Subject: Outdoor meter socket with lever bypass, 200 A

Our utility needs a wall-mounted ringless meter socket for small commercial customers on three-phase, four-wire service. Today a crew must cut the power to change a meter. We want a socket with a bypass lever that keeps the customer supplied. We would take about 20,000 a year and aim for a factory cost of $150.

It is rated 600 V and 200 A, and must withstand a 10 kA fault that is cleared upstream. It must meet UL 414 and Type 3R. It takes the ANSI form 16S meter: six upright blades, 19 x 2.4 mm, in columns 36.5 mm left, 11.1 mm left and 36.5 mm right of centre, in two rows 72 mm apart, reaching 35 mm behind the rim. A seventh blade for the neutral sits 11.1 mm right of centre and 37.5 mm below it. The cover opening is 166.5 mm.

Supply must never break while the lever moves. A gloved hand should work the lever with less than 200 N, even after years without grease. With the bypass on, the meter must go in and out with under 50 N, and it must be impossible to shut the box.

Cables run from 6 AWG to 350 kcmil (17.3 mm across). The large ones are stiff, so crews must be able to lay them in from the front. They tighten to 25 N m with a half-inch socket. The top takes our conduit hub: it sits over a 107 mm hole, its underside is hollow within 114 mm and 5 mm deep, and four M5 screws on a 103 mm square hold it. We also need conduit entries of 1/2, 3/4, 1, 1 1/2, 2 and 2 1/2 inch.

The cover should stay up by itself while the crew fits a wire seal or a padlock with an 8 mm shackle.

One person hangs the box, so please stay under 12 kg, and within 370 mm wide, 560 mm high and 160 mm deep.

## Design

**What the meter change demands**

The hard case is a live meter change at 200 A. The bypass must carry the full current before any jaw lets go, and the jaws must grip again before it opens. With a meter in place, only the small voltage across it is then switched, so no arc chute is needed. Lowered on empty jaws, the lever would break 200 A at full voltage; the model has no interlock against this yet, and needs one before release.

The fault sets the clamp force. At a 17 kA peak, the current squeezing through a contact spot pushes blade and jaw apart with roughly 10⁻⁷ x 17,000² x 4 = 116 N. I aim for at least 160 N on each blade. Plain sprung jaws with that grip would hold the meter with 6 x 2 x 0.2 x 160 = 384 N, far above the 50 N allowed. So the lever must open the jaws as well as bridge them.

**A jaw whose moving half need carry no current**

Two sprung halves sharing the current would need a braid on the moving half: 100 A at 3.5 A/mm² is 29 mm² of flexible copper and two more joints, six times over. Instead, one fixed face is sized to carry everything and a pivoted contact only presses the blade against it.

Face, wings, bypass tab and terminal plate are folded from one 3 mm blank of CuCr1Zr, which keeps its spring when warm. No joint lies between lug and meter blade. The face is 19.2 mm wide at its root, so 200 / (19.2 x 3) = 3.5 A/mm². It stands 0.15 mm back from the blade and bends at the root to follow it.

The contact pivots 28 mm above its spring and 14 mm below the point where it grips, so the 80 N that its spring has in an empty jaw gives 80 x 28 / 14 = 160 N. A blade compresses the spring another 1.3 mm, which brings this to about 190 N. The spring has five active coils of 1.6 mm wire, 12 mm outside. Its rate is 11.5 N/mm, so it is fitted 7 mm short of its free length.

**One blade bridges and releases**

A separate knife switch per phase would need two more clips each, or six more 200 A connections. I let the bypass blade wipe onto tabs on the jaws themselves. Three blades sit on one lever, each 74 mm long and 3 mm thick. Beside its hub hole each has (36 - 16.8) x 3 = 58 mm², again 3.5 A/mm².

A 50 N wave spring presses each blade on both its tabs. Its other side carries ground cams, 8.5 mm wide and 1.9 mm deep, which push the contacts' tails. The full 3 mm of blade acts 21 mm from the pivot, so the gripping point moves 3 x 14 / 21 = 2 mm. The jaw opens from about 1.8 to 3.8 mm, clear of a 2.4 mm blade. By layout, the bypass closes at about 34 degrees of lever and the cams reach the tails from about 50.

Each blade is moulded into a PA6-GF30 rotor, which puts 2.3 mm of solid nylon between it and the earthed lever.

**The lever in a gloved hand**

With the jaws open, each tail presses its blade end with 126 x 28 / 21 = 168 N. Dry copper at a friction of 0.4 then needs 6 x 2 x 0.4 x 168 x 0.033 = 27 N m. At the handle's end, 206 mm out, that is 130 N; with the cams' lift I estimate 150 N dry and 60 N greased. A hand's middle sits some 45 mm further in, where the dry force is 150 x 206 / 161 = 192 N. A handle of half the length would exceed 200 N dry.

The lever is 12 mm rod with a milled flat that drives the rotors. It turns 90 degrees between two stops on the right support. Hanging down, it clears the cover. Raised, it reaches about 260 mm from the wall, 130 mm beyond the cover's front, so the box cannot be shut.

**Getting a stiff cable in from the front**

A closed-barrel lug would mean drawing a 350 kcmil cable back to thread it. The lug is an open channel 18 mm wide; its slide nut comes out with the screw and hangs on a nylon tether meanwhile. At 25 N m the M12 screw presses with 25 / (0.2 x 0.012) = 10.4 kN. The same extruded lug serves six jaws and the neutral bar's two places.

**Keeping phases apart**

The six jaws sit on one block of BMC, a glass-filled polyester, which also guides the rotors. A thermoplastic would creep under the jaw screws in the heat. Barriers 4.8 mm thick at the foot stand between the phases; the middle and right lugs, the closest, are 11.6 mm apart. A clear polycarbonate shield covers the jaws, guides the meter's blades and carries the small neutral jaw.

**A box light enough to hang**

Body, bottom, cap and cover are 1.5 mm galvanised steel, about 6.1 kg together. Sheet of 2 mm would add 2 kg and bring the product to 12.5 kg, over the limit. Stainless, at about $4 a kilogram against $1.2, would add some $17, more than a tenth of the cost aim. So the box is galvanised and painted.

A hinged cover needs knuckles and a pin. This one lifts off. Two rivets in its sides drop behind lips 0.9 mm high in the body, so it hangs there unlatched. The latch's hook drops through a keeper on the bottom wall and takes the seal or padlock. Laps shed the rain and open bottom corners drain it; there is no gasket.

**Processes at 20,000 a year**

- Sheet steel and copper parts are stamped. Holes stay clear of bends, and copper bends have an inside radius of at least 0.8 of the thickness. The cap is drawn, so its corners are closed.
- The block is compression moulded, with 1 degree of draft and a cored underside.
- Rotors, shield, posts and clips are injection moulded.
- Lugs and slide nuts are extruded, sawn and drilled, which asks for one constant section.
- Lug screws and cover rivets are cold headed. The lever is bent and milled. Jaw springs are coiled.
- Bought: studs, nuts, standard screws, pivot rivets, spring pins, wave springs, the latch's rivet, spacer and washer, the lugs' conical washers, and the lead's push-on terminal.

**Order of assembly**

1. Press in the studs, weld bottom and cap to the body, and paint with threads and earth points masked.
2. Fit spring and contact in each jaw and set the pivot rivet, on three jaws through a shield post.
3. Bolt on the lugs, then screw the jaws to the block on a dummy meter, which sets their spacing.
4. Bolt block and neutral bar into the box.
5. Thread supports, rotors and wave springs on the lever, pin it, and lower it in with a comb holding the springs shut.
6. Screw the neutral jaw into the shield and label it, then fit shield, ground lug and lead. Work the lever and test the insulation.
7. Label box and cover, then fit cover and latch.

**Check against the brief**

- Width 370 mm: met, 334 mm over the cap. Height 560 mm: met, about 505 mm from hub screws to the shut latch's hook. Depth 160 mm: met, 142 mm from wall embosses to latch tab.
- Mass under 12 kg: met, 10.5 kg.
- 200 A: sized at 3.5 A/mm² in jaws and bypass; temperature rise to be tested.
- 600 V: not shown; the spacings of live parts must be checked against UL 414.
- 10 kA, UL 414 and Type 3R: to be tested.
- Unbroken supply: missed on empty jaws, for want of the interlock. With a meter in, to be tested; the layout gives about 16 degrees between making and releasing.
- Lever under 200 N dry: not shown; an estimate of 192 N is too close, so the handle must be lengthened and its force tested.
- Meter in and out under 50 N: to be tested; only the neutral jaw still grips, at no more than about 34 N going in.
- Box cannot shut in bypass: met, the raised lever reaches about 260 mm from the wall, the cover's front only 132 mm.
- Meter: met, jaws at -36.5, -11.1 and 36.5 mm in rows 72 mm apart, neutral at 11.1 and -37.5 mm, opening 166.5 mm. Hub: met, 107 mm hole, rim 110 x 3 mm inside the 114 x 5 mm hollow, M5 on 103 mm. Conduit: met, knockouts from 22.2 to 75.4 mm for all six sizes.
- Cables laid in from the front, half-inch socket: met, 18 mm channel for 17.3 mm cable and 12.7 mm hexagon; for 6 AWG the screw reaches the channel's floor. Tightening to 25 N m: to be tested.
- Cover stays up: to be tested in wind and with painted parts, since the lips are only 0.9 mm high. Seal and padlock: met, with a 9.5 mm padlock hole for the 8 mm shackle.
- $150: not costed. Galvanised steel, one lug for eight places, one-piece jaws and the cover without a hinge serve it.

One weak spot I don't accept: the crew must hold the meter by hand while the jaws are open, and one that they let go can fall on them. Holding the meter through a change is therefore missed. Before release the socket needs a catch that holds the meter until it is freed by hand, tested with the jaws open and within the 50 N. Its grip and its force have to be worked out on the utility's meter: the rim and the catch must share the 8.5 mm between the supports and the inside of the cover's ring, and the neutral jaw leaves the catch only 50 - 34 = 16 N going in. The model still lacks this catch.

Dry contacts more than double the lever force, which stays open until the handle is settled. Trade-offs I accept: a damaged jaw, or a lug on one, is changed with its block. Each knockout ring hangs on one wide tie, which takes more effort to fold than narrow ones.

design.py (build123d, millimetres) builds the pieces and their assembly, and ends with product, the parts list, where each made piece names the folder of its shop programs. Its other words: bodies: what moves as one, the first standing still; joins: how the copies of a body hold; joints: a tree, each at 0 in the pose drawn; after: joints that move first; holds_by: the pair that keeps a setting, or hand, or load; flexible: thin and springy; stops: copies that meet at the end of a range; followers: pushed along until they touch; springs: their two ends; order: each copy with the way it comes from, and how far; show: about six seconds of the product at work; stands: false if it is held, hung or bolted down; mounted: what a wall, door or bench holds; set: formed after fitting; comes_out: pulls right out; along: threaded on before the wire is fixed; yearly: how many are made in a year; spec: the ratings, loads, sizes and flows of such a product; turn: leaves its place by turning; tools: tool points with their payload; harnesses: wires and cables with their ends, holds and runs, cut to length. Part 1 of 2:

FILE: design.py
"""Ringless seven-jaw meter socket with lever bypass and jaw release: 200 A, 600 V, three-phase, four-wire."""
from math import atan2, cos, degrees, radians, tan

from build123d import *


# Box and cover
WIDTH, HEIGHT, DEPTH = 330.2, 482.6, 125.5
SHEET, PAINT_GAP = 1.5, 0.5
FRONT, SIDE_X, WALL_TOP = -DEPTH - SHEET, WIDTH / 2 - SHEET - PAINT_GAP, 477
LAP = 16  # spot-welded flanges
CAP_W, CAP_D, CAP_H, CAP_CORNER, CAP_EDGE = 334.2, 131.6, 15.5, 6, 4
CAP_Y = SHEET - CAP_D / 2
HUB_D, HUB_LIP, HUB_PITCH, HUB_OFFSET, CLINCH_D = 107, 3, 103, -1.5, 6.4  # seat of a bolt-on conduit hub
HUB_HOLES = [(x * HUB_PITCH / 2, HUB_OFFSET + y * HUB_PITCH / 2) for x in (-1, 1) for y in (-1, 1)]
KNOCKOUT_SMALL, KNOCKOUTS = (28.2, 22.2), (75.4, 62.7, 50, 35)  # UL 50: conduit of 3/4 and 1/2; 2 1/2, 2, 1 1/2 and 1 inch
KNOCKOUT_Y, KNOCKOUT_Z, KNOCKOUT_RISE, KNOCKOUT_STEP = -52, 71, 73.5, 0.8
KNOCKOUT_TIE = 32  # degrees left uncut: one tie to a ring instead of three narrow ones
SHEAR = 0.06  # a shear takes no metal away, but is drawn this wide
MOUNTS, MOUNT_D, MOUNT_H, MOUNT_HOLE = [(x, z) for x in (-110, 110) for z in (45, 437)], 18, 4.5, 7
METER_Z, OPENING_D, RING_D, RING_H = 256, 166.5, 179, 6  # ANSI C12.7 ringless cover
COVER_H, COVER_FLANGE, NOTCH_W, NOTCH_H = 473, 14, 36, 3.9  # 6 of the height lie under the cap
STUD_Y, STUD_Z, STUD_D, STUD_L, STUD_TAIL = -119.5, 431, 4.8, 4.5, 3.2  # cover rivets
SEAT_W, SEAT_H, LIP, RAMP = 2.7, 8.5, (-2.5, -0.95), (-8, -11.5)  # their notches, from the rivet's centre: the lip rises 0.9
LIFT, SWING_Y, SWING_Z = 3, FRONT - 16, COVER_H - 3  # lifted off its seats and swung about this line, the cover comes free of the cap
KEEPER_W, KEEPER_OUT, KEEPER_SLOT = 32, 7, (22, 3.4)
LATCH_X, LATCH_Z, LATCH_PIVOT, LATCH_HOLE, WAVE_GAP = 31.5, 6.5, 6.3, 4.9, 0.7
LABEL_T = 0.1

# Jaws. Inside the box x runs across, y up from the meter's centre and z out from the wall.
BLADE_T, OUTER_X, MIDDLE_X, ROW_Y = 2.4, 36.5, 11.1, 36  # ANSI C12.10 form 16S meter: blades 19 x 2.4 that reach 35 behind its rim
SET_BACK = 0.15  # of a fixed face from its blade; the jaw's root bends, about 150 N/mm, so the shut jaw follows the blade
POLES = [(x - side * (BLADE_T / 2 + SET_BACK), side) for x, side in ((-OUTER_X, -1), (-MIDDLE_X, 1), (OUTER_X, 1))]  # fixed face, open side
PLATE_Z, PLATE_T, PLATE_R, PLATE_SCREWS, PLATE_COLLAR = 30, 3, 2.4, [(10.5, -1.5), (10.5, 18)], 1
JAW_W, JAW_H, WING, WING_H, WING_Z = 24, 71.5, 15.8, 68, (4, 56)  # the wings hang on the face between these heights, below the meter blade's tip
WING_Y, JAW_OUT, FACE_Y = (JAW_W + PLATE_T) / 2, JAW_W / 2 + PLATE_T, JAW_W / 2 - PLATE_R
FLARE_Z, FLARE = 66.5, 2.1  # lead-in of the fixed face, bent instead of coined
TAB_X, TAB_Y, TAB_H = 21, (-13, 20), 47  # bypass contact
PIVOT_X, PIVOT_Z, PIVOT_D, JAW_OPEN = 11.6, 50, 3, 10
CONTACT_T, EAR_R = 2.5, 2
GRIP_Z, GRIP_GAP, LEAN = 64, 1.7, 5  # a meter blade turns the contact by 2.6 degrees, the bypass blade by 8.2
CREST_Z, TAIL_LEAN = 29, 4  # the bypass is made at 34 degrees of the lever, and its cams reach the tails from 50
TAIL_W, TAIL_R, EAR_H, TIP_W, TIP_Z, EAR_PLAY = 13, 4, 9, 20, 57.5, 0.3
SPRING_Z, SPRING_D, SPRING_WIRE, SPRING_L, PEG_D, PEG_H = 22, 12, 1.6, 17.6, 8, 1.5

# Lay-in lugs for 6 AWG to 350 kcmil, tightened to 25 N m
LUG_X, LUG_Y, LUG_W, LUG_L, LUG_H, LUG_FLOOR, WAY_W = 16, 43.5, 29, 30, 48.5, 19.5, 18
CHEEK_W, CHEEK_Z = 36, 32  # the walls are thicker beside the grooves
FOOT_TAP, FOOT_DRILL = 13, 17.2  # the M8 hole is blind, so that the conductor's seat is whole
HEEL_W, HEEL_H = 2, 1.5  # hooks over the plate's edge
PAD = LUG_W / 2 - HEEL_W - 0.2
NUT_Z, NUT_H, NUT_L, NUT_PLAY, TONGUE_W, TONGUE_H = 39.5, 12, LUG_L - 2, 0.3, 2.2, 4.2
SCREW_D, SCREW_PITCH, SCREW_L, SCREW_AF, SCREW_HEAD, SCREW_Z = 12, 1.5, 34, 12.7, 6, 56
CLIP_Z, CLIP_H, CLIP_T, BARB_X, BARB_W, BARB_L = 33, 8, 2, 13.5, 2.8, 1
TETHER_Z, TETHER_H, TETHER_T, EYE_D = NUT_Z + NUT_H + 0.2 - CLIP_Z, 2.5, 1, 16
WASHER_H = 2  # conical washer, pressed flat

# Bypass
SHAFT_Z, SHAFT_D, SHAFT_FLAT, SHAFT_END, THROW = 60, 12, 3, -88, 90
HANDLE_X, HANDLE_R, CRANK_Y = 112, 24, -55
HANDLE = [(SHAFT_END, 0, 0), (HANDLE_X, 0, 0), (HANDLE_X, CRANK_Y, 0), (128, -200, 48)]  # cranked away from the lugs; 60 N greased, 150 N dry
BYPASS_R, BYPASS_T, BYPASS_W, BYPASS_TIP, BEVEL_START = 37, 3, 36, 20, 5
BEVELS = [(1, 2.5, 0.8), (-1, 8.5, 1.9)]  # side, width, depth: the lead-in onto the tabs, and the cam that opens the jaws
ROTOR_X = TAB_X - BYPASS_T / 2
ROTOR_D, ROTOR_T, ROTOR_PLAY, SLEEVES = 41, 8, 0.06, [(1, 17, 12), (-1, 19, 14)]  # side, diameter, length: unlike, so a rotor fits its cradle one way only
WAVE_D, WAVE_BORE, WAVE_L = 25, 19.5, 3.5  # presses each blade on both its tabs before the cams reach the jaws
CRADLE_T, CRADLE_L, CRADLE_Z, CRADLE_PLAY, FLOAT = 4.6, 32, SHAFT_Z + 8, 0.8, 0.2  # the blades follow their tabs
SUPPORT_X, SUPPORT_T, SUPPORT_H, SUPPORT_W, HORN_TIP, HORN_H = 78, 2.5, 121.5, 38, (-10, 43), 7
LEFT_FOOT, RIGHT_FOOT, FOOT_HOLE_X, GUSSET_H = (26, 24), (HANDLE_X - SUPPORT_X, 60), 18, 45  # reach and half width
STOP_H = 112
RETAINERS = [s * (SUPPORT_T / 2 + 1.8) - SUPPORT_X for s in (-1, 1)]

# Block
BLOCK_W, BLOCK_L, BLOCK_WALL, DECK_T, RECESS = 142, 200, 4, 7, 1.2
DECK_Z = PLATE_Z - PLATE_T + RECESS
EARS, EAR_T = [(x, y) for x in (-90, 90) for y in (-73, 73)], 7
EAR_HOLE, RECESS_PLAY = 6.6, 0.2  # the jaws are screwed down on a dummy meter
BARRIER_X, BARRIER_Z = (-25, 25), 88
GUARD_AT, GUARD_L = (78.5, -81), 38  # between the handle and the nearest lug

# Shield and seventh jaw
SHIELD_Z, SHIELD_T, SHIELD_FLAT, SHIELD_W, SHIELD_L, SHIELD_SLOPE = 105, 2, 47.5, 120, 104, 12
SLOT_W, SLOT_L, FUNNEL = 8, 24, 24  # mouth of a blade's slot, and the slope of its sides in degrees
POST_X, POST_Y, POST_L, POST_T, POST_D, POST_FOOT = 3.5, 22, 30, 2.5, 8.4, 12
SKIRT_L = 8.5  # of the shield over each post: 13 of creepage from screw to jaw
POSTS = [(0, 1, -1), (2, -1, 1), (1, -1, -1)]  # pole, row, above or below its jaw
SHIELD_SCREWS = [(POLES[p][0] + POLES[p][1] * POST_X, row * ROW_Y + way * POST_Y) for p, row, way in POSTS]
POCKET_Z, POCKET_D = PLATE_Z + PIVOT_Z + POST_L / 2 + SHIELD_T, (9, 11)
WELL_AT, WELL_W, WELL_L, WELL_Z = (12.8, -41.2), 14.2, 47.6, 86
SEVENTH_Y, SEVENTH_T, SEVENTH_R, SEVENTH_PITCH, TANG_X, TANG_Y = -37.5, 0.8, 1.6, 28.5, 5.4, 14.2
HOOK_AT, LEAD_D = (-29, 7, SHIELD_Z + 3.5), 3.1
LEAD_IN, LEAD_OUT = [(15.5, -11, 108.3), (11, -6, 108.5), (-3, 0.5, 108.5)], [(-55, 4, 108.5), (-72, -20, 104), (-80, -33, 70), (-90, -35, 28)]  # way of the potential lead
FLAG_Z, FLAG_H, FLAG_W = 7, 17.5, 11

# Neutral and ground
NEUTRAL_X, NEUTRAL_Y, NEUTRAL_H, NEUTRAL_LUG_Y, BOND_Y, GROUND_Y = -122, -35, 18, 28, 66, -84
GROUND_L, GROUND_X, GROUND_H, GROUND_TANG, RING_T = 15, -14.5, 23, 4, 0.8

# Clinch studs in the back, each with the thickness that its nut clamps
SHORT_STUDS = [*[(s * (SUPPORT_X + FOOT_HOLE_X), e * (half - 8), SUPPORT_T) for s, (_, half) in ((-1, LEFT_FOOT), (1, RIGHT_FOOT)) for e in (-1, 1)],
               *[(NEUTRAL_X, NEUTRAL_Y + e * BOND_Y, PLATE_T) for e in (-1, 1)]]
GROUND_STUD, BLOCK_STUDS = (NEUTRAL_X, NEUTRAL_Y + GROUND_Y, PLATE_T + GROUND_TANG), [(x, y, EAR_T) for x, y in EARS]

SOCKET = Pos(Z=METER_Z) * Rot(X=90)
ON = (Align.CENTER, Align.CENTER, Align.MIN)
UNDER = (Align.CENTER, Align.CENTER, Align.MAX)


def strip(points, t, r):
    """Section of a sheet t thick, bent along its middle line with inside radius r."""
    with BuildSketch() as section:
        with BuildLine():
            FilletPolyline(*points, radius=r + t / 2)
        trace(line_width=t)
    return section.sketch


def rounded(*corners):
    """Polygon from corners (x, y) or (x, y, radius)."""
    with BuildSketch() as shape:
        with BuildLine():
            Polyline([c[:2] for c in corners], close=True)
        make_face()
        for x, y, r in (c for c in corners if len(c) == 3):
            fillet(shape.vertices().sort_by_distance((x, y, 0))[0], r)
    return shape.sketch


def mirrored(half):
    """Both halves of a run of corners that is symmetric about x = 0."""
    return [*half, *[(-x, *rest) for x, *rest in reversed(half)]]


def emboss(face, d, h, hole):
    """Pierced boss with walls at 45 degrees, raised from a face of the sheet."""
    with Locations(face):
        Cone(d / 2 + h, d / 2, h, align=ON)
        with Locations((0, 0, -SHEET)):
            Cone(d / 2 + h, d / 2, h, align=ON, mode=Mode.SUBTRACT)
        Cylinder(hole / 2, h, align=ON, mode=Mode.SUBTRACT)


def halfshear(face, d, h, t):
    """Round peg pushed out of a face of a sheet t thick, with its pit behind."""
    with Locations(face.offset(-t)):
        Cylinder(d / 2, t + h, align=ON)
        Cylinder(d / 2, h, align=ON, mode=Mode.SUBTRACT)


def knockout_rings(sizes, inward=False):
    """From the outside in: the way from each ring's tie to its free edge, its radius, the tie's distance from the centre,
    and its tilt: in and out by turns, or all inward."""
    rings = [((-1) ** n, d / 2, d / 2 * cos(radians(KNOCKOUT_TIE / 2))) for n, d in enumerate(sizes)]
    return [(way, r, tie, degrees(atan2(KNOCKOUT_STEP, r + tie)) * (1 if inward else way)) for way, r, tie in rings]


def lobe(way, r, tie):
    """What a shear of radius r frees, up to its tie."""
    with BuildPart() as freed:
        Cylinder(r, 10 * SHEET)
        split(bisect_by=Plane((-way * tie, 0, 0), z_dir=(way, 0, 0)))
    return freed.part


def knockout_nest(rings):
    """Slug and rings are sheared through but for their ties, and stay wedged in the cut, which the paint seals.
    The ties lie on alternate sides and widen outward, so that the innermost folds first."""
    with BuildPart() as nest:
        Cylinder(rings[0][1] + SHEET, SHEET, align=UNDER)
        for way, r, tie, tilt in reversed(rings):
            inner = nest.part & lobe(way, r - SHEAR, tie)
            add(lobe(way, r, tie), mode=Mode.SUBTRACT)
            add(inner.rotate(Axis((-way * tie, 0, -SHEET if tilt > 0 else 0), (0, -way, 0)), tilt))
    return nest.part


def knockout(face, rings):
    nest = knockout_nest(rings)
    with Locations(face):
        Cylinder(rings[0][1] + SHEET, SHEET, align=UNDER, mode=Mode.SUBTRACT)
        add(nest)


LEFT_WALL, RIGHT_WALL = (Plane((s * (SIDE_X - SHEET), KNOCKOUT_Y, KNOCKOUT_Z), x_dir=(0, 1, 0), z_dir=(-s, 0, 0)) for s in (-1, 1))
BACK_WALL = Plane.XZ.offset(SHEET).shift_origin((0, -SHEET, KNOCKOUT_Z))
BODY_KNOCKOUTS = [(Plane((-SIDE_X, KNOCKOUT_Y, KNOCKOUT_Z + KNOCKOUT_RISE), x_dir=(0, -1, 0), z_dir=(-1, 0, 0)), knockout_rings(KNOCKOUT_SMALL)),
                  *[(wall, knockout_rings(KNOCKOUTS)) for wall in (LEFT_WALL, RIGHT_WALL, BACK_WALL)]]
BOTTOM_KNOCKOUTS = [(Plane((x, KNOCKOUT_Y, SHEET)), knockout_rings(KNOCKOUTS if x else KNOCKOUT_SMALL[:1], inward=True)) for x in (-100, 0, 100)]


def make_body(knockouts=BODY_KNOCKOUTS):
    x, top, floor = SIDE_X - SHEET / 2, HEIGHT - 1.5 * SHEET, -STUD_D / 2
    with BuildPart() as body:
        with BuildSketch():
            add(strip(mirrored([(x, 0.4 - DEPTH), (x, -SHEET / 2)]), SHEET, SHEET))
        extrude(amount=WALL_TOP)
        with BuildSketch(Plane.XZ.offset(LAP)):  # tabs under the cap
            for s in (-1, 1):
                add(strip([(s * x, WALL_TOP), (s * x, top), (s * (SIDE_X - LAP), top)], SHEET, SHEET))
        extrude(amount=DEPTH - 2 * LAP)
        with BuildSketch(Plane.YZ):  # the cover's rivets ride up a ramp and drop behind a lip, where the cover hangs shut
            with Locations((STUD_Y, STUD_Z)):
                add(rounded((SEAT_W, floor, 2.5), (SEAT_W, SEAT_H, 2.5), (RAMP[0], SEAT_H), RAMP, (*LIP, 0.75), (-1.2, floor, 1.5)))
        extrude(amount=SIDE_X, both=True, mode=Mode.SUBTRACT)
        fillet(body.edges().filter_by(Axis.X).group_by(Axis.Y)[0].filter_by_position(Axis.Z, STUD_Z - LAP, STUD_Z + LAP), 0.8)
        for face, rings in knockouts:
            knockout(face, rings)
        for mx, mz in MOUNTS:
            emboss(Plane((mx, 0, mz), z_dir=(0, 1, 0)), MOUNT_D, MOUNT_H, MOUNT_HOLE)
        with Locations(SOCKET), Locations([at[:2] for at in (*SHORT_STUDS, *BLOCK_STUDS, GROUND_STUD)]):
            Hole(2.5)
    return body.part


def cap_form(inset, depth=CAP_H):
    with BuildPart() as form:
        with BuildSketch(Plane.XY.offset(-depth)):
            RectangleRounded(CAP_W - 2 * inset, CAP_D - 2 * inset, CAP_CORNER - inset)
        extrude(amount=depth - inset)
        fillet(form.edges().group_by(Axis.Z)[-1], CAP_EDGE - inset)
    return form.part


def make_cap():
    with BuildPart() as cap:
        add(cap_form(0))
        add(cap_form(SHEET), mode=Mode.SUBTRACT)
        with Locations((0, HUB_OFFSET)):
            Hole(HUB_D / 2 + 2 * SHEET)
        with Locations(*HUB_HOLES):
            Hole(CLINCH_D / 2)
        with BuildSketch(Plane.XZ.offset(-HUB_OFFSET)):  # the lip keeps rain out of the hub's hole
            r = (HUB_D + SHEET) / 2
            add(strip([(r, HUB_LIP), (r, -SHEET / 2), (r + 2 * SHEET, -SHEET / 2)], SHEET, SHEET))
        revolve(axis=Axis((0, HUB_OFFSET, 0), (0, 0, 1)))
    return cap.part


def make_bottom(knockouts=BOTTOM_KNOCKOUTS):
    x, back, front, z, gap = SIDE_X - SHEET, -SHEET, 0.2 - DEPTH, SHEET / 2, 42
    corner = 2 * SHEET + 1  # the open corners drain the box
    with BuildPart() as bottom:
        with BuildSketch(Plane.YZ):
            add(strip([(back - z, LAP), (back - z, z), (front + z, z), (front + z, LAP)], SHEET, SHEET))
        extrude(amount=x - corner, both=True)
        with BuildSketch(Plane.XZ.offset(corner - back)):
            add(strip(mirrored([(x - z, LAP), (x - z, z)]), SHEET, SHEET))
        extrude(amount=back - front - 2 * corner)
        with Locations((0, front)):
            Box(2 * gap, 2 * corner, LAP, align=ON, mode=Mode.SUBTRACT)
        with BuildSketch():  # keeper
            add(rounded(*mirrored([(gap - 3, front + corner), (gap - 3, front, 1), (KEEPER_W / 2, front, 1), (KEEPER_W / 2, FRONT - KEEPER_OUT, 4)])))
            with Locations((0, FRONT - SHEET / 2 - WAVE_GAP)):
                SlotOverall(*KEEPER_SLOT, mode=Mode.SUBTRACT)
        extrude(amount=SHEET)
        for face, rings in knockouts:
            knockout(face, rings)
    return bottom.part


def make_cover():
    x = (WIDTH - SHEET) / 2
    with BuildPart() as cover:
        with BuildSketch():
            add(strip(mirrored([(x, COVER_FLANGE), (x, SHEET / 2)]), SHEET, SHEET))
        extrude(amount=COVER_H)
        emboss(Plane((0, 0, METER_Z), z_dir=(0, -1, 0)), RING_D, RING_H, OPENING_D)
        with BuildSketch(Plane.XZ):
            RectangleRounded(NOTCH_W, 2 * NOTCH_H, 1)
            with Locations((LATCH_X, LATCH_Z)):
                Circle(LATCH_HOLE / 2)
        extrude(amount=-SHEET, mode=Mode.SUBTRACT)
        with Locations(Plane.YZ * Pos(STUD_Y - FRONT, STUD_Z)):
            Hole(STUD_TAIL / 2 + 0.05)
    return cover.part


def turned(*profile):
    """Solid of revolution about z, from corners (r, z) or (r, z, radius)."""
    with BuildPart() as solid:
        with BuildSketch(Plane.XZ):
            add(rounded(*profile))
        revolve(axis=Axis.Z)
    return solid.part


STUD_PIN = [(STUD_TAIL / 2, 0), (STUD_D / 2, 0), (STUD_D / 2, STUD_L - 0.5), (STUD_D / 2 - 0.5, STUD_L), (0, STUD_L)]


def make_cover_rivet():
    return turned((0, -SHEET - 1.5), (2, -SHEET - 1.5, 2), (3.2, -SHEET), (STUD_TAIL / 2, -SHEET), *STUD_PIN)


def make_latch():
    left, right, root, top = -35.5, -14.5, 18.5, 22.5
    with BuildPart() as latch:
        with BuildSketch():
            add(rounded((left, root), (-39, 4, 20), (-38.5, -LATCH_Z, 6), (-23, -LATCH_Z, 6), (-23, 2, 10), (-21.5, 8.5, 1.5),
                        (-12, 3, 1), (-12, -3, 1), (-4, -6, 6), (10, -6, 6), (11, 5, 5), (right, root)))
            Circle(LATCH_PIVOT / 2 + 0.1, mode=Mode.SUBTRACT)
            with Locations((-31, 0.5)):  # padlock
                Circle(4.75, mode=Mode.SUBTRACT)
            with Locations((-29, 8.6)):  # seal
                SlotOverall(8.5, 2, rotation=-22, mode=Mode.SUBTRACT)
        extrude(amount=SHEET)
        with BuildSketch(Plane.YZ.offset(left)):  # finger tab
            add(strip([(root, SHEET / 2), (top - SHEET / 2, SHEET / 2), (top - SHEET / 2, 10)], SHEET, SHEET))
        extrude(amount=right - left)
    return latch.part


def label(w, h):
    with BuildPart() as film:
        with BuildSketch():
            RectangleRounded(w, h, 1)
        extrude(amount=LABEL_T)
    return film.part


def make_warning_label():
    return label(49, 32)


def make_side_label():
    return label(46, 28)


def make_shield_label():
    return label(8.5, 62)


def handed(hand, *corners):
    return rounded(*[(x, hand * y, *r) for x, y, *r in corners])


def plate_plan(hand, face=-PLATE_T, tab=TAB_X + PLATE_T):
    """A jaw's foot and terminal plate seen from the front, between x = face and x = tab; hand is the way to its lug."""
    root, back, relief, end, y1 = TAB_X - PLATE_R - 0.5, -1, FACE_Y + 3.2, LUG_Y + LUG_L / 2, TAB_Y[1]
    return handed(hand, (face, -FACE_Y), (tab, -FACE_Y), (tab, y1), (root, y1), (root, y1 + 3.5, 1.5),
                  (LUG_X + PAD, y1 + 3.5, 2), (LUG_X + PAD, end, 2), (back, end, 2), (back, relief, 1.5), (PLATE_R + 0.5, relief, 1.5), (PLATE_R + 0.5, FACE_Y), (face, FACE_Y))


def jaw(hand):
    """Fixed face with its wings, bypass tab and terminal plate, folded from one blank: 200 A cross no joint."""
    x, mid, (y0, y1), (low, high) = TAB_X + PLATE_T / 2, -PLATE_T / 2, TAB_Y, WING_Z
    with BuildPart() as wings:
        with BuildSketch():
            add(strip([(WING, -WING_Y), (mid, -WING_Y), (mid, WING_Y), (WING, WING_Y)], PLATE_T, PLATE_R))
        extrude(amount=WING_H)
        with BuildSketch(Plane.XZ):
            add(rounded((-PLATE_T, low), (8, low, 2), (WING, PIVOT_Z - 5, 5), (WING, PIVOT_Z + 5, 5), (8, WING_H, 1.5), (PLATE_R, WING_H, 1.5), (PLATE_R, high), (-PLATE_T, high)))
        extrude(amount=JAW_OUT, both=True, mode=Mode.INTERSECT)
        with Locations(Plane.XZ * Pos(PIVOT_X, PIVOT_Z)):
            Hole(PIVOT_D / 2 + 0.05)
    with BuildPart() as whole:
        with BuildSketch(Plane.XZ):  # the tab that the bypass blade wipes onto
            add(strip([(WING, mid), (x, mid), (x, TAB_H)], PLATE_T, PLATE_R))
        extrude(amount=y1, both=True)
        with BuildSketch(Plane.ZY):
            add(handed(hand, (-PLATE_T, -FACE_Y), (5, -FACE_Y, 3), (12, y0, 3), (TAB_H, y0, 2), (TAB_H, 4, 4), (15, y1, 5), (-PLATE_T, y1)))
        extrude(amount=TAB_X + PLATE_T, both=True, mode=Mode.INTERSECT)
        with BuildSketch(Plane.XZ):  # the face that the meter's blade is clamped to
            add(strip([(WING, mid), (mid, mid), (mid, FLARE_Z), (mid - FLARE, JAW_H)], PLATE_T, PLATE_R))
        extrude(amount=FACE_Y, both=True)
        add(wings.part)
        halfshear(Plane((0, 0, SPRING_Z), z_dir=(1, 0, 0)), PEG_D, PEG_H, PLATE_T)
        with BuildSketch():
            add(plate_plan(hand, PLATE_R, TAB_X - PLATE_R))
        extrude(amount=-PLATE_T)
        with Locations([(sx, hand * sy) for sx, sy in PLATE_SCREWS]):  # tapped M4 collars
            Cylinder((4 + PLATE_T) / 2, PLATE_COLLAR, align=ON)
            Hole(2, PLATE_T)
        with Locations((LUG_X, hand * LUG_Y)):
            Hole(4.2)
    return whole.part


def make_right_jaw():
    return jaw(1)


def make_left_jaw():
    return jaw(-1)


def leaf(z):
    """Middle of the moving contact's clamping leg."""
    return GRIP_GAP + CONTACT_T / 2 + (GRIP_Z - z) * tan(radians(LEAN)), z


def tail(z):
    """Middle of its sprung leg, whose crest rests on the plate's tab while the jaw is empty."""
    return TAB_X - CONTACT_T / 2 - (CREST_Z - z) * tan(radians(TAIL_LEAN)), z


SPRING_SEAT = Plane(Pos(tail(SPRING_Z)[0], 0, SPRING_Z) * Rot(Y=TAIL_LEAN - 90)).offset(CONTACT_T / 2)


def make_moving_contact():
    ear = JAW_W / 2 - EAR_PLAY - CONTACT_T / 2
    section = strip([(5.6, JAW_H - 1), leaf(GRIP_Z), leaf(PIVOT_Z - 9), tail(CREST_Z + 3), tail(SPRING_Z - 8), (WING - 1, SPRING_Z - 15)], CONTACT_T, TAIL_R)
    reach = (PIVOT_X - leaf(PIVOT_Z)[0]) * cos(radians(LEAN))
    with BuildPart() as contact:
        with BuildSketch(Plane.XZ):
            add(section)
        extrude(amount=TIP_W / 2, both=True)
        pivot = Pos(PIVOT_X, 0, PIVOT_Z) * Rot(Y=-LEAN)
        with Locations(pivot * Pos(Z=TIP_Z - PIVOT_Z)), GridLocations(0, TAIL_W + TIP_W, 1, 2):
            Box(2 * TAB_X, TIP_W, JAW_H, align=UNDER, mode=Mode.SUBTRACT)
        with BuildSketch(pivot):
            add(strip([(EAR_H / 2, -ear), (-reach, -ear), (-reach, ear), (EAR_H / 2, ear)], CONTACT_T, EAR_R))
        ears = extrude(amount=EAR_H / 2, both=True, mode=Mode.PRIVATE)
        add(ears.fillet(3, ears.edges().filter_by(Axis.Y).sort_by(Axis.X)[-4:]))
        with Locations(pivot * Rot(X=90)):
            Hole(PIVOT_D / 2 + 0.05)
        halfshear(SPRING_SEAT, PEG_D, PEG_H, CONTACT_T)
    return contact.part


def ring(d, bore, h):
    return turned((bore / 2, 0), (d / 2, 0), (d / 2, h), (bore / 2, h))


def make_jaw_spring():
    return ring(SPRING_D, SPRING_D - 2 * SPRING_WIRE, SPRING_L)


def nut_section():
    """The tongues rise outward, so that the screw's load draws the lug's walls together."""
    x = WAY_W / 2 - NUT_PLAY
    return rounded(*mirrored([(x + TONGUE_W, 0, 0.5), (x + TONGUE_W, TONGUE_H + 0.5, 0.3), (x, TONGUE_H, 0.5), (x, NUT_H, 1)]))


def lug_section():
    x, way = LUG_W / 2, WAY_W / 2
    walls = mirrored([(x, CHEEK_Z - 7, 3), (CHEEK_W / 2, CHEEK_Z, 3), (CHEEK_W / 2, LUG_H, 1)])
    with BuildSketch() as section:
        add(rounded((-x, 0, 1), (x - HEEL_W, 0), (x - HEEL_W, -HEEL_H, 0.5), (x, -HEEL_H, 0.5), *walls))
        add(rounded((way, LUG_H), (way, LUG_FLOOR + 3, 6), (0, LUG_FLOOR, 3), (-way, LUG_FLOOR + 3, 6), (-way, LUG_H)), mode=Mode.SUBTRACT)
        with Locations((0, NUT_Z)):
            add(offset(nut_section(), NUT_PLAY, mode=Mode.PRIVATE), mode=Mode.SUBTRACT)
        with Locations((0, CLIP_Z + BARB_W / 2)), GridLocations(2 * BARB_X, 0, 2, 1):  # for the clip's barbs
            RectangleRounded(BARB_W + 0.4, BARB_W + 0.4, 0.5, mode=Mode.SUBTRACT)
    return section.sketch


def make_lug():
    with BuildPart() as lug:
        with BuildSketch(Plane.XZ):
            add(lug_section())
        extrude(amount=LUG_L / 2, both=True)
        add(turned((0, 0), (4, 0), (4, FOOT_TAP), (3.4, FOOT_TAP), (3.4, FOOT_DRILL - 2), (0, FOOT_DRILL)), mode=Mode.SUBTRACT)
    return lug.part


def make_slide_nut():
    with BuildPart() as nut:
        with BuildSketch(Plane.XZ):
            add(nut_section())
        extrude(amount=NUT_L / 2, both=True)
        Hole(SCREW_D / 2)
    return nut.part


SCREW_PROFILE = [(0, -SCREW_L), (4.5, -SCREW_L), (SCREW_D / 2, 1.5 - SCREW_L), (SCREW_D / 2, -SCREW_PITCH), (5.5, -SCREW_PITCH), (5.5, 0),
                 (6.3, 0), (7.4, 0.6), (7.4, SCREW_HEAD - 0.6), (6.3, SCREW_HEAD), (4.5, SCREW_HEAD), (3.5, SCREW_HEAD - 1), (0, SCREW_HEAD - 1)]


def make_lug_screw():
    with BuildPart() as screw:
        add(turned(*SCREW_PROFILE))
        with BuildSketch():
            RegularPolygon(SCREW_AF / 2, 6, major_radius=False)  # 1/2 inch socket
        extrude(amount=SCREW_L, both=True, mode=Mode.INTERSECT)
    return screw.part


def tether_plan():
    """A strap in a hairpin, with an eye round the lug's screw."""
    root, inner = CHEEK_W / 2 + 3.5, (EYE_D - TETHER_T) / 2
    outer = root - 3
    with BuildSketch() as plan:
        with BuildLine():
            FilletPolyline((root, 0), (outer, 0), (outer, 7), radius=1.5)
            RadiusArc((outer, 7), (inner, 7), (inner - outer) / 2)
            Line((inner, 7), (inner, 0))
        trace(line_width=TETHER_T)
        Circle(EYE_D / 2 + 0.1)
        Circle(SCREW_D / 2 + 0.25, mode=Mode.SUBTRACT)
    return plan.sketch


def make_lug_clip():
    """Sprung bow that stays snapped on the lug. Its tether centres the slide nut, and keeps it when it is slid out to lay a conductor in."""
    y, wall, tip, catch, t = LUG_L / 2, CHEEK_W / 2, BARB_X - BARB_W / 2, BARB_X + BARB_W / 2, CLIP_T
    half = [(wall + 3, y - 6), (wall, y - 2), (wall, y), (tip - 0.1, y), (tip - 0.1, y + t, 0.8), (wall + t, y + t, 2), (wall + t, y - 1.4), (wall + 3 + t, y - 5.4, 4)]
    with BuildPart() as clip:
        with BuildSketch():
            add(rounded(*[(cx, -cy, *r) for cx, cy, *r in half], *reversed(half)))
        extrude(amount=CLIP_H, taper=0.6)
        with BuildSketch():
            add(rounded((catch, y - BARB_L), (catch, y + 1), (tip, y + 1), (tip, y + 0.2), (catch - 0.7, y - BARB_L)))
        mirror(extrude(amount=BARB_W, taper=0.6), about=Plane.XZ)
        with BuildSketch(Pos(wall + 3 + t / 2)):  # stalk
            Rectangle(t, 5)
        extrude(amount=TETHER_Z + TETHER_H, taper=0.6)
        with BuildSketch(Plane.XY.offset(TETHER_Z)):
            add(tether_plan())
        extrude(amount=TETHER_H)
    return clip.part


BYPASS_EDGE = ((6, BYPASS_W / 2), (BYPASS_R, BYPASS_TIP / 2))
BYPASS_EDGES = [(*[Vector(sx * x, sy * y) for x, y in BYPASS_EDGE], -sx * sy) for sx in (1, -1) for sy in (1, -1)]  # from, to, 1 if the metal lies to the left


def bypass_blank():
    (x0, y0), (x1, y1) = BYPASS_EDGE
    with BuildPart() as blank:
        with BuildSketch():
            add(rounded(*mirrored([(x0, -y0, 10), (x1, -y1, 2.5), (x1, y1, 2.5), (x0, y0, 10)])))
            Circle(SHAFT_D / 2 + 2.4, mode=Mode.SUBTRACT)
        extrude(amount=BYPASS_T / 2, both=True)
    return blank.part


def make_bypass_blade():
    with BuildPart() as blade:
        add(bypass_blank())
        for start, end, left in BYPASS_EDGES:  # bevels on all four edges, for poles of either hand; ground instead of coined
            along = (end - start).normalized()
            with BuildSketch(Plane(start + along * BEVEL_START, x_dir=Vector(0, 0, 1).cross(along), z_dir=along)):
                for side, width, depth in BEVELS:
                    face, land = side * BYPASS_T / 2, side * (BYPASS_T / 2 - depth)
                    add(rounded((-left, land), (0, land), (left * width, face), (-left, face)))
            extrude(amount=BYPASS_R, mode=Mode.SUBTRACT)
    return blade.part


def make_rotor():
    with BuildPart() as rotor:
        for side, d, length in SLEEVES:
            half = Plane((0, 0, 0), x_dir=(1, 0, 0), z_dir=(0, 0, side))
            with BuildSketch(half):
                Circle(ROTOR_D / 2)
            extrude(amount=ROTOR_T / 2, taper=1)
            with BuildSketch(half.offset(ROTOR_T / 2)):
                Circle(d / 2)
            extrude(amount=length - ROTOR_T / 2, taper=0.6)
            with BuildSketch(half):  # keyed on the lever's flat, and free to float along it
                Circle(SHAFT_D / 2 + ROTOR_PLAY)
                split(bisect_by=Plane.YZ.offset(SHAFT_FLAT + ROTOR_PLAY), keep=Keep.BOTTOM)
            extrude(amount=length, taper=-0.5, mode=Mode.SUBTRACT)
        add(make_bypass_blade(), mode=Mode.SUBTRACT)
    return rotor.part


ROTORS = [(face + side * ROTOR_X, side) for face, side in POLES]
FLAT_END = SUPPORT_X - 8


def make_lever():
    with BuildPart() as lever:
        with BuildLine():
            middle = (HANDLE_X, -HANDLE_R - SHAFT_D, 0)
            FilletPolyline(*HANDLE[:2], middle, radius=HANDLE_R)
            FilletPolyline(middle, *HANDLE[2:], radius=HANDLE_R)
        with BuildSketch(Plane.YZ.offset(SHAFT_END)):
            Circle(SHAFT_D / 2)
        sweep()
        chamfer(lever.faces().filter_by(GeomType.PLANE).edges(), 1)
        with Locations((FLAT_END, 0, -SHAFT_FLAT)):  # a flat drives the rotors, instead of swaged keys
            Box(FLAT_END - SHAFT_END, SHAFT_D, SHAFT_D, align=(Align.MAX, Align.CENTER, Align.MAX), mode=Mode.SUBTRACT)
        with Locations([(x, 0) for x in RETAINERS]):
            Hole(1.5)
    return lever.part


def support(half, *foot):
    """Bears the lever, backs the meter's rim and earths its surge contacts."""
    w, (tip_x, tip_y), horn = SUPPORT_W / 2, HORN_TIP, SUPPORT_H - HORN_H
    with BuildPart() as upright:
        with BuildSketch(Plane.XY.offset(GUSSET_H)):
            add(strip([(tip_x, -tip_y), (0, -w - 2), (0, w + 2), (tip_x, tip_y)], SUPPORT_T, 4))
        extrude(amount=SUPPORT_H - GUSSET_H)
        Box(SUPPORT_T, 2 * half, GUSSET_H, align=ON)
        with BuildSketch(Plane.YZ):
            add(rounded(*mirrored([(half, 10), (half, 14, 4), (w, GUSSET_H - 5, 8), (w, 75, 40), (w - 6, 102, 15), (w - 1, horn, 2), (2 * tip_y, horn), (2 * tip_y, SUPPORT_H)])))
            with Locations((0, SHAFT_Z - SHEET)):
                Circle(SHAFT_D / 2 + 0.15, mode=Mode.SUBTRACT)
        extrude(amount=w, both=True, mode=Mode.INTERSECT)
        with BuildSketch(Plane.XZ):
            add(strip([(0, 10), (0, SUPPORT_T / 2), *foot], SUPPORT_T, SUPPORT_T))
        extrude(amount=half, both=True)
        with Locations((FOOT_HOLE_X, half - 8), (FOOT_HOLE_X, 8 - half)):
            Hole(2.75)
    return upright.part


def make_left_support():
    reach, half = LEFT_FOOT
    return support(half, (reach, SUPPORT_T / 2))


def make_right_support():
    (reach, half), r = RIGHT_FOOT, SHAFT_D / 2
    rest = SHAFT_Z - SHEET - r
    with BuildPart() as bracket:
        add(support(half, (reach, SUPPORT_T / 2), (reach, 10)))
        with BuildSketch(Plane.YZ.offset(reach)):  # the edges of the notch stop the handle, down and up
            add(rounded((half, 10), (half, 20, 8), (r + 12, STOP_H, 4), (r, STOP_H, 2), (r, rest, 3), (-half, rest, 4), (-half, 10)))
        extrude(amount=SUPPORT_T / 2, both=True)
    return bracket.part


JAWS = [(Pos(face, row * ROW_Y, PLATE_Z) * Rot(Z=90 - 90 * side), row * side) for row in (1, -1) for face, side in POLES]  # place, hand
PLATE_SCREW_AT = [at * Pos(x, hand * y, DECK_Z - DECK_T - PLATE_Z) for at, hand in JAWS for x, y in PLATE_SCREWS]


def block_hollow():
    """The cored underside: a room for each phase."""
    edges = [BLOCK_WALL / 2 + 0.5 - BLOCK_W / 2, *BARRIER_X, BLOCK_W / 2 - BLOCK_WALL / 2 - 0.5]
    with BuildPart() as hollow:
        with BuildSketch(Plane.XY.offset(SHEET)):
            for left, right in zip(edges, edges[1:]):
                with Locations(((left + right) / 2, 0)):
                    RectangleRounded(right - left - BLOCK_WALL, BLOCK_L - 2 * BLOCK_WALL - 1, 2)
        extrude(amount=DECK_Z - DECK_T - SHEET, taper=1)
    return hollow.part


def make_block():
    deck = Plane.XY.offset(DECK_Z)
    with BuildPart() as block:
        with BuildSketch(Plane.XY.offset(SHEET)):
            RectangleRounded(BLOCK_W, BLOCK_L, 6)
        extrude(amount=DECK_Z - SHEET, taper=1)
        with BuildSketch(Plane.XY.offset(SHEET)):
            for x, y in EARS:
                SlotCenterPoint((0.9 * x, y), (x, y), 18)
        extrude(amount=EAR_T, taper=1)
        add(block_hollow(), mode=Mode.SUBTRACT)
        with BuildSketch(deck):  # barriers between the phases
            with Locations([(x, y) for x in BARRIER_X for y in (-53, 53)]):
                RectangleRounded(4.8, 91, 1.5)
        extrude(amount=BARRIER_Z - DECK_Z, taper=1)
        with BuildSketch(Pos(*GUARD_AT, SHEET)):  # hand guard, on two ribs
            RectangleRounded(5.4, GUARD_L, 2)
        extrude(amount=BARRIER_Z - SHEET, taper=1)
        with BuildSketch(Pos(*GUARD_AT, SHEET)):
            with GridLocations(0, 20, 1, 2):
                Rectangle(GUARD_AT[0] - BLOCK_W / 2 + 2, BLOCK_WALL + 1, align=(Align.MAX, Align.CENTER))
        extrude(amount=DECK_Z - SHEET, taper=1)
        for x, side in ROTORS:  # cradles: one stops the rotor, the other seats its spring
            for (way, d, _), gap in zip(SLEEVES, (FLOAT, WAVE_L - 0.3)):
                middle, r = x + side * way * (gap + (ROTOR_T + CRADLE_T) / 2), d / 2 + CRADLE_PLAY
                with BuildSketch(Pos(middle, 0, DECK_Z)):
                    RectangleRounded(CRADLE_T, CRADLE_L, 1)
                extrude(amount=CRADLE_Z - DECK_Z, taper=1)
                with BuildSketch(Plane.YZ * Pos(0, SHAFT_Z, middle)):
                    add(rounded(*mirrored([(r, -r, r), (r + 0.4, r)])))
                extrude(amount=CRADLE_T / 2, both=True, mode=Mode.SUBTRACT)
        with BuildSketch(deck):  # recesses that locate the jaws
            for at, hand in JAWS:
                add(Pos(Z=-PLATE_Z) * at * offset(plate_plan(hand), RECESS_PLAY, mode=Mode.PRIVATE))
        extrude(amount=-RECESS, mode=Mode.SUBTRACT)
        with Locations([at * Pos(LUG_X, hand * LUG_Y) for at, hand in JAWS]):  # room for the lug's bolt
            Cone(9.8, 10, 10, align=UNDER, mode=Mode.SUBTRACT)
        with BuildSketch(deck):  # the blades swing through the deck
            with Locations([(x, -4) for x, _ in ROTORS]):
                RectangleRounded(6, 35.5, 1)
        extrude(amount=-DECK_T, taper=1, mode=Mode.SUBTRACT)
        with Locations(*PLATE_SCREW_AT):
            Hole(2.75)
        with Locations(*EARS):
            Hole(EAR_HOLE / 2)
    return block.part


SEVENTH_SCREWS = [(MIDDLE_X, SEVENTH_Y + s * SEVENTH_PITCH / 2) for s in (1, -1)]


def shield_line(reach):
    """Middle line of the shield's face and its two wings, out to x = reach."""
    z = SHIELD_Z - SHIELD_T / 2
    return mirrored([(reach, z - (reach - SHIELD_FLAT) * tan(radians(SHIELD_SLOPE))), (SHIELD_FLAT, z)])


def shield_wells(wall):
    """The pockets of the three screws and of the seventh jaw, grown by a wall."""
    with BuildPart() as wells:
        with Locations([(x, y, SHIELD_Z) for x, y in SHIELD_SCREWS]):
            Cone(POCKET_D[0] / 2 + wall, POCKET_D[1] / 2 + wall, SHIELD_Z - POCKET_Z + wall, align=UNDER)
        with BuildSketch(Pos(*WELL_AT, SHIELD_Z) * Rot(X=180)):
            RectangleRounded(WELL_W + 2 * wall, WELL_L + 2 * wall, 1 + wall)
        extrude(amount=SHIELD_Z - WELL_Z + wall, taper=1)
    return wells.part


SLOTS = [(face + side * (BLADE_T / 2 + SET_BACK), row * ROW_Y) for row in (1, -1) for face, side in POLES]


def shield_slots():
    """Funnels that lead the meter's blades onto the flares of their jaws."""
    with BuildPart() as slots:
        with BuildSketch(Plane.XY.offset(SHIELD_Z + 1)):
            with Locations(*SLOTS):
                RectangleRounded(SLOT_W, SLOT_L, 2)
        extrude(amount=-SHIELD_T - 1, taper=FUNNEL)
    return slots.part


def make_shield():
    w, l = SHIELD_W / 2, SHIELD_L / 2
    quarter = [(w + 2, l - 12, 8), (w - 4, l - 6, 5), (SHIELD_FLAT - 3, l - 4), (SHIELD_FLAT - 3, l, 2), (27, l, 1), (27, l + 12, 2), (21, l + 18, 2)]
    with BuildPart() as shield:
        with BuildSketch(Plane.XZ):
            add(strip(shield_line(w), SHIELD_T, SHIELD_T))
        extrude(amount=SHIELD_L, both=True)
        with BuildSketch():
            add(rounded(*mirrored([*[(x, -y, *r) for x, y, *r in reversed(quarter)], *quarter])))
            with Locations([(POLES[1][0] + LUG_X, row * (ROW_Y + LUG_Y)) for row in (1, -1)]):  # a socket of 24 passes to the middle lugs
                Circle(12.5, mode=Mode.SUBTRACT)
        extrude(amount=SHIELD_Z, mode=Mode.INTERSECT)
        with BuildSketch(Plane.XY.offset(SHIELD_Z - SHIELD_T).reverse()):  # ribs that carry the block's barriers on
            with Locations([(x, 0) for x in BARRIER_X]):
                Rectangle(1.6, SHIELD_L + 20)
        extrude(amount=SHIELD_Z - SHIELD_T - BARRIER_Z - 0.3, taper=0.6)
        add(shield_wells(SHIELD_T))
        add(shield_wells(0), mode=Mode.SUBTRACT)
        with BuildSketch(Plane.XY.offset(SHIELD_Z)):  # rims round the slots
            with Locations(*SLOTS):
                RectangleRounded(SLOT_W + 4, SLOT_L + 5, 2.5)
        extrude(amount=1)
        add(shield_slots(), mode=Mode.SUBTRACT)
        with Locations([(x, y, POCKET_Z - SHIELD_T) for x, y in SHIELD_SCREWS]):  # skirts, which also locate the shield on its posts
            r = POCKET_D[0] / 2 + SHIELD_T
            Cone(r - 0.3, r, SKIRT_L, align=UNDER)
            Cone(POST_D / 2 + 0.2, POST_D / 2, SKIRT_L, align=UNDER, mode=Mode.SUBTRACT)
        with BuildSketch(Plane.XY.offset(SHIELD_Z - SHIELD_T)):  # diagonal stiffeners
            with Locations((0, 4)), PolarLocations(14, 4, start_angle=45):
                Rectangle(20, 1.2)
        extrude(amount=-1)
        with BuildSketch(Plane.YZ * Pos(HOOK_AT[1], HOOK_AT[2], HOOK_AT[0])):  # clip for the lead
            add(rounded(*mirrored([(2.9, SHIELD_Z - HOOK_AT[2]), (2.7, 2.6, 0.5), (1.7, 2.6), (1.2, 1.6), (1.2, 0)])))
            Circle(LEAD_D / 2, mode=Mode.SUBTRACT)
        extrude(amount=2, both=True)
        with Locations(*SHIELD_SCREWS):
            Hole(2.3)
        with Locations([(x, y, WELL_Z) for x, y in SEVENTH_SCREWS]):  # blind bosses
            Cone(3.1, 3.3, 8, align=UNDER)
            Hole(1.15, 6.4)
    return shield.part


def make_shield_post():
    # Lies on a jaw's wing under the pivot rivet, and its lip behind the jaw keeps it from turning
    back, y = -PLATE_T - 0.1 - POST_T / 2, JAW_OUT + POST_T / 2
    with BuildPart() as post:
        with BuildSketch():
            add(strip([(back, JAW_OUT - 10), (back, y), (WING - 1, y)], POST_T, 2))
            with Locations((POST_X, y)):
                Rectangle(2 * POST_T, POST_Y - y, align=(Align.CENTER, Align.MIN))
        extrude(amount=POST_FOOT / 2, taper=0.6)
        with Locations((POST_X, POST_Y)):
            Cone(POST_D / 2, POST_D / 2 - 0.15, POST_L / 2, align=ON)
            Cone(1.55, 1.7, POST_L / 2, align=ON, mode=Mode.SUBTRACT)
        mirror(about=Plane.XY)
        with Locations(Plane.XZ * Pos(PIVOT_X, 0)):
            Hole(PIVOT_D / 2 + 0.05)
    return post.part


def make_seventh_jaw():
    t, w, end = SEVENTH_T, 3.2, TANG_Y + 6.3 / 2
    with BuildPart() as jaw:
        with BuildSketch():
            add(rounded(*mirrored([(4.6, -end - 6.2), (4.6, -8, 1), (1.8, -8), (1.8, 8), (w, 8, 0.5), (w, end)])))
        extrude(amount=t)
        with BuildSketch(Plane.XZ):  # two leaves, 1.5 apart at the throat
            add(strip(mirrored([(3.2, 20), (1, 16.5), (4.6, t / 2)]), t, SEVENTH_R))
        extrude(amount=6.5, both=True)
        with BuildSketch(Plane.XZ.offset(-TANG_Y)):  # 6.3 x 0.8 quick-connect tab
            add(strip([(0, t / 2), (TANG_X, t / 2), (TANG_X, FLAG_Z + 8)], t, SEVENTH_R))
        extrude(amount=6.3 / 2, both=True)
        with BuildSketch(Plane.YZ):  # upturned end
            add(strip([(-end, t / 2), (-end - 9, t / 2), (-end - 9, 6)], t, 1.5 * SEVENTH_R))
        extrude(amount=4.6, both=True)
        with GridLocations(0, SEVENTH_PITCH, 1, 2):
            Hole(1.55)
    return jaw.part


def make_neutral_bar():
    z, top, leg = PLATE_T / 2, NEUTRAL_H - PLATE_T / 2, NEUTRAL_LUG_Y + 22
    with BuildPart() as bar:
        with BuildSketch(Plane.YZ):
            add(strip([(BOND_Y + 9, z), *mirrored([(leg, z), (leg, top)]), (GROUND_Y - 9, z)], PLATE_T, PLATE_T))
        extrude(amount=PAD, both=True)
        with Locations((0, BOND_Y), (0, -BOND_Y), (0, GROUND_Y)):
            Hole(2.75)
        with GridLocations(0, 2 * NEUTRAL_LUG_Y, 1, 2):
            Hole(4.2)
        with Locations((0, 0, NEUTRAL_H - PLATE_T)):  # tapped M4 collar for the potential lead
            Cylinder((4 + PLATE_T) / 2, PLATE_COLLAR, align=UNDER)
        Hole(2)
    return bar.part


def ground_section():
    left, right = GROUND_X - 7, GROUND_X + 7
    heel = [(left, 0.5 - PLATE_T, 1), (-PAD - 0.2, 0.5 - PLATE_T, 0.5), (-PAD - 0.2, 0)]  # hooks over the bar's edge
    with BuildSketch() as section:
        add(rounded(*heel, (7, 0, 0.5), (7, GROUND_TANG, 1), (right, GROUND_TANG, 1), (right, GROUND_H, 2), (left, GROUND_H, 2)))
        add(Pos(GROUND_X) * rounded(*mirrored([(4.3, 3, 4), (4.3, 13, 1.5)])), mode=Mode.SUBTRACT)  # 14 to 2 AWG
    return section.sketch


def make_ground_lug():
    with BuildPart() as lug:
        with BuildSketch(Plane.XZ):
            add(ground_section())
        extrude(amount=GROUND_L / 2, both=True)
        with Locations((GROUND_X, 0, GROUND_H)):
            Hole(4, GROUND_H - 9)
        Hole(2.75)
    return lug.part


# Bought parts
def pan_screw(d, length, head_d, head_h, point=0.6):
    with BuildPart() as screw:
        add(turned((0, -length), (max(d / 2 - point, 0.1 * d), -length), (d / 2, point - length), (d / 2, 0), (head_d / 2, 0), (head_d / 2, head_h, 0.55 * head_h), (0, head_h)))
        with Locations((0, 0, head_h)), PolarLocations(0, 2, angular_range=180):
            Box(head_d / 2, d / 5, head_h, mode=Mode.SUBTRACT)
    return screw.part


def tapping_screw(d, length):
    return pan_screw(d, length, 1.9 * d, 0.83 * d, 0.8 * d)


def hex_screw(d, length, af, head_h):
    with BuildPart() as screw:
        with BuildSketch():
            RegularPolygon(af / 2, 6, major_radius=False)
        extrude(amount=head_h)
        Cylinder(d / 2, length, align=UNDER)
    return screw.part


def make_set_screw():
    with BuildPart() as screw:
        Cylinder(4, 20, align=UNDER)
        with BuildSketch():
            RegularPolygon(2, 6, major_radius=False)
        extrude(amount=-4.7, mode=Mode.SUBTRACT)
    return screw.part


def make_clinch_nut():
    return turned((2.5, -0.9), (CLINCH_D / 2, -0.9), (CLINCH_D / 2, 0), (4.35, 0), (4.35, 2), (2.5, 2))


def clinch_stud(length):
    return turned((0, 0), (2.5, 0), (2.5, length - 0.6), (1.9, length), (0, length))  # its head lies flush in the sheet


def make_flange_nut():
    with BuildPart() as nut:
        with BuildSketch():
            RegularPolygon(4, 6, major_radius=False)
        extrude(amount=5)
        add(turned((0, 0), (5.9, 0), (5.9, 1), (3.9, 1.9), (0, 1.9)))
        Hole(2.5)
    return nut.part


def pivot_rivet(grip):
    """Semi-tubular, so that setting it neither swells the shank nor closes the jaw's wings."""
    r = PIVOT_D / 2
    return turned((0, 0.9), (2.75, 0.9, 0.8), (2.75, 0), (r, 0), (r, -grip), (2.25, -grip), (2.25, -grip - 0.7, 0.5), (1.05, -grip - 0.7, 0.5), (1.05, 0.3 - grip), (0, 0.3 - grip))


def make_latch_rivet():
    r, top = LATCH_HOLE / 2, SHEET + WAVE_GAP
    return turned((1.4, -5.5), (3.3, -5.5, 1.5), (3.3, -SHEET), (r, -SHEET), (r, top), (5.5, top), (5.5, top + 1.6, 1.4), (1.4, top + 1.6))


def make_flag_terminal():
    with BuildPart() as terminal:
        with BuildSketch():
            RectangleRounded(4.4, FLAG_W - 1.5, 1)
        extrude(amount=FLAG_H - 2.5)
        with Locations(Pos(0, 1.5, FLAG_H - 2.5) * Rot(X=90)):
            Cylinder(2.5, FLAG_W + 1.5)
        Box(SEVENTH_T - 0.04, 6.3, 8.2, align=ON, mode=Mode.SUBTRACT)
    return terminal.part

# Places
JAW_AT = [SOCKET * at for at, _ in JAWS]
POST_JAWS = [p + (3 if row < 0 else 0) for p, row, _ in POSTS]
PLAIN_JAWS = [i for i in range(6) if i not in POST_JAWS]
POST_AT = [JAW_AT[i] * Pos(Z=PIVOT_Z) * Rot(X=90 - 90 * way * POLES[p][1]) for i, (p, _, way) in zip(POST_JAWS, POSTS)]
NEUTRAL = SOCKET * Pos(NEUTRAL_X, NEUTRAL_Y, SHEET)
LUG_AT = [*[SOCKET * at * Pos(LUG_X, hand * LUG_Y) for at, hand in JAWS], *[NEUTRAL * Pos(0, s * NEUTRAL_LUG_Y, NEUTRAL_H) * Rot(Z=180) for s in (1, -1)]]
CLIP_AT = [at * Pos(Z=CLIP_Z) * Rot(Z=180 if i in (1, 4) else 0) for i, at in enumerate(LUG_AT)]
ROTOR_AT = [Plane.YZ.location * Pos(-SHAFT_Z, METER_Z, x) * Rot(X=90 - 90 * side) for x, side in ROTORS]
SEVENTH = SOCKET * Pos(MIDDLE_X, SEVENTH_Y, WELL_Z)
FLAG = SEVENTH * Pos(TANG_X, TANG_Y, FLAG_Z)
LATCH = Pos(LATCH_X, FRONT, LATCH_Z) * Rot(X=90)
HUB_AT = [Pos(x, CAP_Y + y, HEIGHT) for x, y in HUB_HOLES]

if __name__ == "__main__":
    contact, spring, post = make_moving_contact(), make_jaw_spring(), make_shield_post()
    right_jaw, left_jaw, cover_rivet = make_right_jaw(), make_left_jaw(), make_cover_rivet()
    lug, nut, lug_screw, clip = make_lug(), make_slide_nut(), make_lug_screw(), make_lug_clip()
    rotor, blade = make_rotor(), make_bypass_blade()
    plate_screw, flange_nut, short_stud, long_stud = pan_screw(4, 10, 8, 3.1), make_flange_nut(), clinch_stud(10), clinch_stud(15)
    assembly = Compound(children=[
        make_body(),  # Body-1
        *[SOCKET * Pos(x, y) * short_stud for x, y, _ in SHORT_STUDS],  # Short stud
        *[SOCKET * Pos(x, y) * long_stud for x, y, _ in (*BLOCK_STUDS, GROUND_STUD)],  # Long stud
        make_bottom(),  # Bottom-1
        Pos(0, CAP_Y, HEIGHT) * make_cap(),  # Cap-1
        *[at * Pos(Z=-SHEET) * Rot(X=180) * make_clinch_nut() for at in HUB_AT],  # Clinch nut
        *[at * hex_screw(5, 10, 8, 3.5) for at in HUB_AT],  # Hub screw
        Pos(Y=FRONT) * make_cover(),  # Cover-1
        *[Pos(s * (WIDTH / 2 - SHEET), STUD_Y, STUD_Z) * Rot(Y=-90 * s) * cover_rivet for s in (-1, 1)],  # Cover rivet
        LATCH * ring(LATCH_PIVOT, LATCH_HOLE, SHEET + WAVE_GAP),  # Latch spacer-1
        LATCH * ring(12, 6.4, 0.5),  # Wave washer-1
        LATCH * Pos(Z=WAVE_GAP) * make_latch(),  # Latch-1
        LATCH * make_latch_rivet(),  # Latch rivet-1
        Pos(137.5, FRONT, 19.5) * Rot(X=90) * make_warning_label(),  # Warning label-1
        Pos(-SIDE_X, -47, 443.7) * Rot(90, -90, 0) * make_side_label(),  # Side label-1
        SOCKET * make_block(),  # Block-1
        *[SOCKET * at * right_jaw for at, hand in JAWS if hand > 0],  # Right jaw
        *[SOCKET * at * left_jaw for at, hand in JAWS if hand < 0],  # Left jaw
        *[SOCKET * at * Rot(X=180) * plate_screw for at in PLATE_SCREW_AT],  # Plate screw
        *[at * contact for at in JAW_AT],  # Moving contact
        *[at * Pos(Z=SPRING_Z) * Rot(Y=90) * spring for at in JAW_AT],  # Jaw spring
        *[JAW_AT[i] * Pos(PIVOT_X, -JAW_OUT, PIVOT_Z) * Rot(X=90) * pivot_rivet(2 * JAW_OUT) for i in PLAIN_JAWS],  # Pivot rivet
        *[at * Pos(PIVOT_X, -JAW_OUT) * Rot(X=90) * pivot_rivet(2 * JAW_OUT + POST_T) for at in POST_AT],  # Long pivot rivet
        *[at * post for at in POST_AT],  # Shield post
        *[at * lug for at in LUG_AT],  # Lug
        *[at * Pos(Z=NUT_Z) * nut for at in LUG_AT],  # Slide nut
        *[at * Pos(Z=SCREW_Z) * lug_screw for at in LUG_AT],  # Lug screw
        *[at * clip for at in CLIP_AT],  # Lug clip
        *[at * Pos(Z=-PLATE_T - WASHER_H) * ring(18, 8.4, WASHER_H) for at in LUG_AT],  # Conical washer
        *[at * Pos(Z=-PLATE_T - WASHER_H) * Rot(X=180) * hex_screw(8, 16, 13, 5.3) for at in LUG_AT],  # Lug bolt
        SOCKET * Pos(Z=SHAFT_Z) * make_lever(),  # Lever-1
        *[at * rotor for at in ROTOR_AT],  # Rotor
        *[at * blade for at in ROTOR_AT],  # Bypass blade
        *[at * Pos(Z=-ROTOR_T / 2 - WAVE_L) * ring(WAVE_D, WAVE_BORE, WAVE_L) for at in ROTOR_AT],  # Rotor spring
        *[SOCKET * Pos(x, 0, SHAFT_Z - 9) * ring(3, 1.8, 20) for x in RETAINERS],  # Retaining pin
        SOCKET * Pos(-SUPPORT_X, 0, SHEET) * Rot(Z=180) * make_left_support(),  # Left support-1
        SOCKET * Pos(SUPPORT_X, 0, SHEET) * make_right_support(),  # Right support-1
        SOCKET * make_shield(),  # Shield-1
